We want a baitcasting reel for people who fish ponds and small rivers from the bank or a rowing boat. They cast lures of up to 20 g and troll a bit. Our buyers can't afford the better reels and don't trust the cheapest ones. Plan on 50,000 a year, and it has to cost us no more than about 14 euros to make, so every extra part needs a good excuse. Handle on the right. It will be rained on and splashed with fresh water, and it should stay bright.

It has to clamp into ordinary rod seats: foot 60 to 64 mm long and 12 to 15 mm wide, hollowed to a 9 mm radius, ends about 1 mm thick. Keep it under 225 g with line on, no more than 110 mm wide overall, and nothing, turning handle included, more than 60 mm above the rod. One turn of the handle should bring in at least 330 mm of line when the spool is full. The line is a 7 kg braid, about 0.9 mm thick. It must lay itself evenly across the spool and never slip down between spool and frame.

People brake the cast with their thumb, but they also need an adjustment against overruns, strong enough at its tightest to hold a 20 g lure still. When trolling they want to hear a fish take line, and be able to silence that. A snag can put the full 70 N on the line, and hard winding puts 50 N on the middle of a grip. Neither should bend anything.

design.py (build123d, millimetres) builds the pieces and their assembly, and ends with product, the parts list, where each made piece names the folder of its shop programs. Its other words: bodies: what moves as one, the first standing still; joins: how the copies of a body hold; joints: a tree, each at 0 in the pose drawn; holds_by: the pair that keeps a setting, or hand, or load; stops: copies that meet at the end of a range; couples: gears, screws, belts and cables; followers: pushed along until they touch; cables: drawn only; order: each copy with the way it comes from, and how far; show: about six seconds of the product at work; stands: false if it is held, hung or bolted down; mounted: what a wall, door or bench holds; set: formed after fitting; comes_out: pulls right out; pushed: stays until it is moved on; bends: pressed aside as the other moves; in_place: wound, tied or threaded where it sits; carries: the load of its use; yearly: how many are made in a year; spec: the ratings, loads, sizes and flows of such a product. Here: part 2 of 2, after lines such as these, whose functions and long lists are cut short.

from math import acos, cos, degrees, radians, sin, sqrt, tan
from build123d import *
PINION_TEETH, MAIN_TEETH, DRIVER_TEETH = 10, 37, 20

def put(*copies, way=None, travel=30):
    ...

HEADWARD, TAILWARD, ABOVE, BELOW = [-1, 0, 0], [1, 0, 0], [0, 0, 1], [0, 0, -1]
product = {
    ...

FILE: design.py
    "order": [
        put("Tail plate-1"),
        put("Tail bushing-1", way=TAILWARD),
        put("Click spring-1", way=HEADWARD),
        put("Spring rivet-1", "Spring rivet-2", way=TAILWARD),
        put("Click pawl-1", way=HEADWARD),
        put("Click stud-1", way=HEADWARD),
        put("Wave washer-1", way=TAILWARD),
        put("Click button-1", way=TAILWARD),
        put("Pillar-1", "Rear pillar-1", "Foot-1", way=HEADWARD),
        put("Foot rivet-1", "Foot rivet-2", way=TAILWARD),
        {"group": "spool", "steps": [
            put("Flange-1"), put("Arbor-1", way=TAILWARD), put("Flange-2", way=TAILWARD), put("Spool shaft-1", way=TAILWARD, travel=60),
            put("Ratchet-1", way=TAILWARD), put("Pinion-1", way=HEADWARD), {"put": ["Line-1"], "in_place": "wound"}]},
        put("@spool", way=HEADWARD, travel=60),
        {"group": "carriage", "steps": [put("Carriage-1"), put("Line guide-1", way=ABOVE)]},
        {"group": "head plate", "steps": [
            put("Head plate-1"), put("Gear stud-1", "Cover post-1", "Cover post-2", way=HEADWARD), put("Worm-1", way=TAILWARD), put("Pinion-2", way=HEADWARD),
            put("@carriage", way=TAILWARD), put("Pawl-1", way=BELOW), put("Pawl cap-1", way=BELOW), put("Shield-1", way=TAILWARD, travel=60)]},
        put("@head plate", way=HEADWARD, travel=60),
        put("Screw-3", "Screw-4", "Screw-5", "Screw-6", way=HEADWARD),
        {"group": "main gear", "steps": [put("Gear sleeve-1"), put("Main gear-1", way=HEADWARD)]},
        put("@main gear", way=HEADWARD),
        {"group": "cover", "steps": [put("Cover-1"), put("Crank boss-1", "Head bushing-1", way=HEADWARD)]},
        put("@cover", way=HEADWARD),
        put("Screw-1", "Screw-2", way=HEADWARD),
        {"group": "head cap", "steps": [put("Head cap-1"), put("Thrust disc-1", way=TAILWARD), put("Oil pad-1", way=TAILWARD)]},
        put("@head cap", way=HEADWARD),
        put("Friction ring-1", way=TAILWARD),
        {"group": "tail cap", "steps": [put("Tail cap-1"), put("Brake pad-1", way=HEADWARD), put("Thrust disc-2", way=HEADWARD), put("Oil pad-2", way=HEADWARD)]},
        put("@tail cap", way=TAILWARD),
        {"group": "handle", "steps": [put("Crank arm-1"), put("Knob-1", "Knob-2", way=HEADWARD), put("Knob pin-1", "Knob pin-2", way=HEADWARD)]},
        put("@handle", way=HEADWARD),
        put("Crank nut-1", way=HEADWARD),
        put("Lock screw-1", way=HEADWARD),
    ],
    "show": [{"move": {"crank": 360}, "seconds": 1.5, "steady": True},
             {"move": {"crank": -540}, "seconds": 1.5},
             {"move": {"crank": 360}, "seconds": 3.5, "steady": True}],
    "carries": [{"on": ["Arbor-1"], "newtons": 70, "way": [0, -1, 0]}],
    "spec": {"size": [95, 68, 53], "grams": 200, "work": [{"drive": "crank", "by": "finger", "out": "spool", "travel": 360 * MAIN_TEETH / PINION_TEETH, "newtons": 300}],
             "loads": [{"on": "Knob-1", "newtons": 50, "way": [0, -1, 0]}]},
    "stands": False,
    "mounted": ["Foot-1"],
}
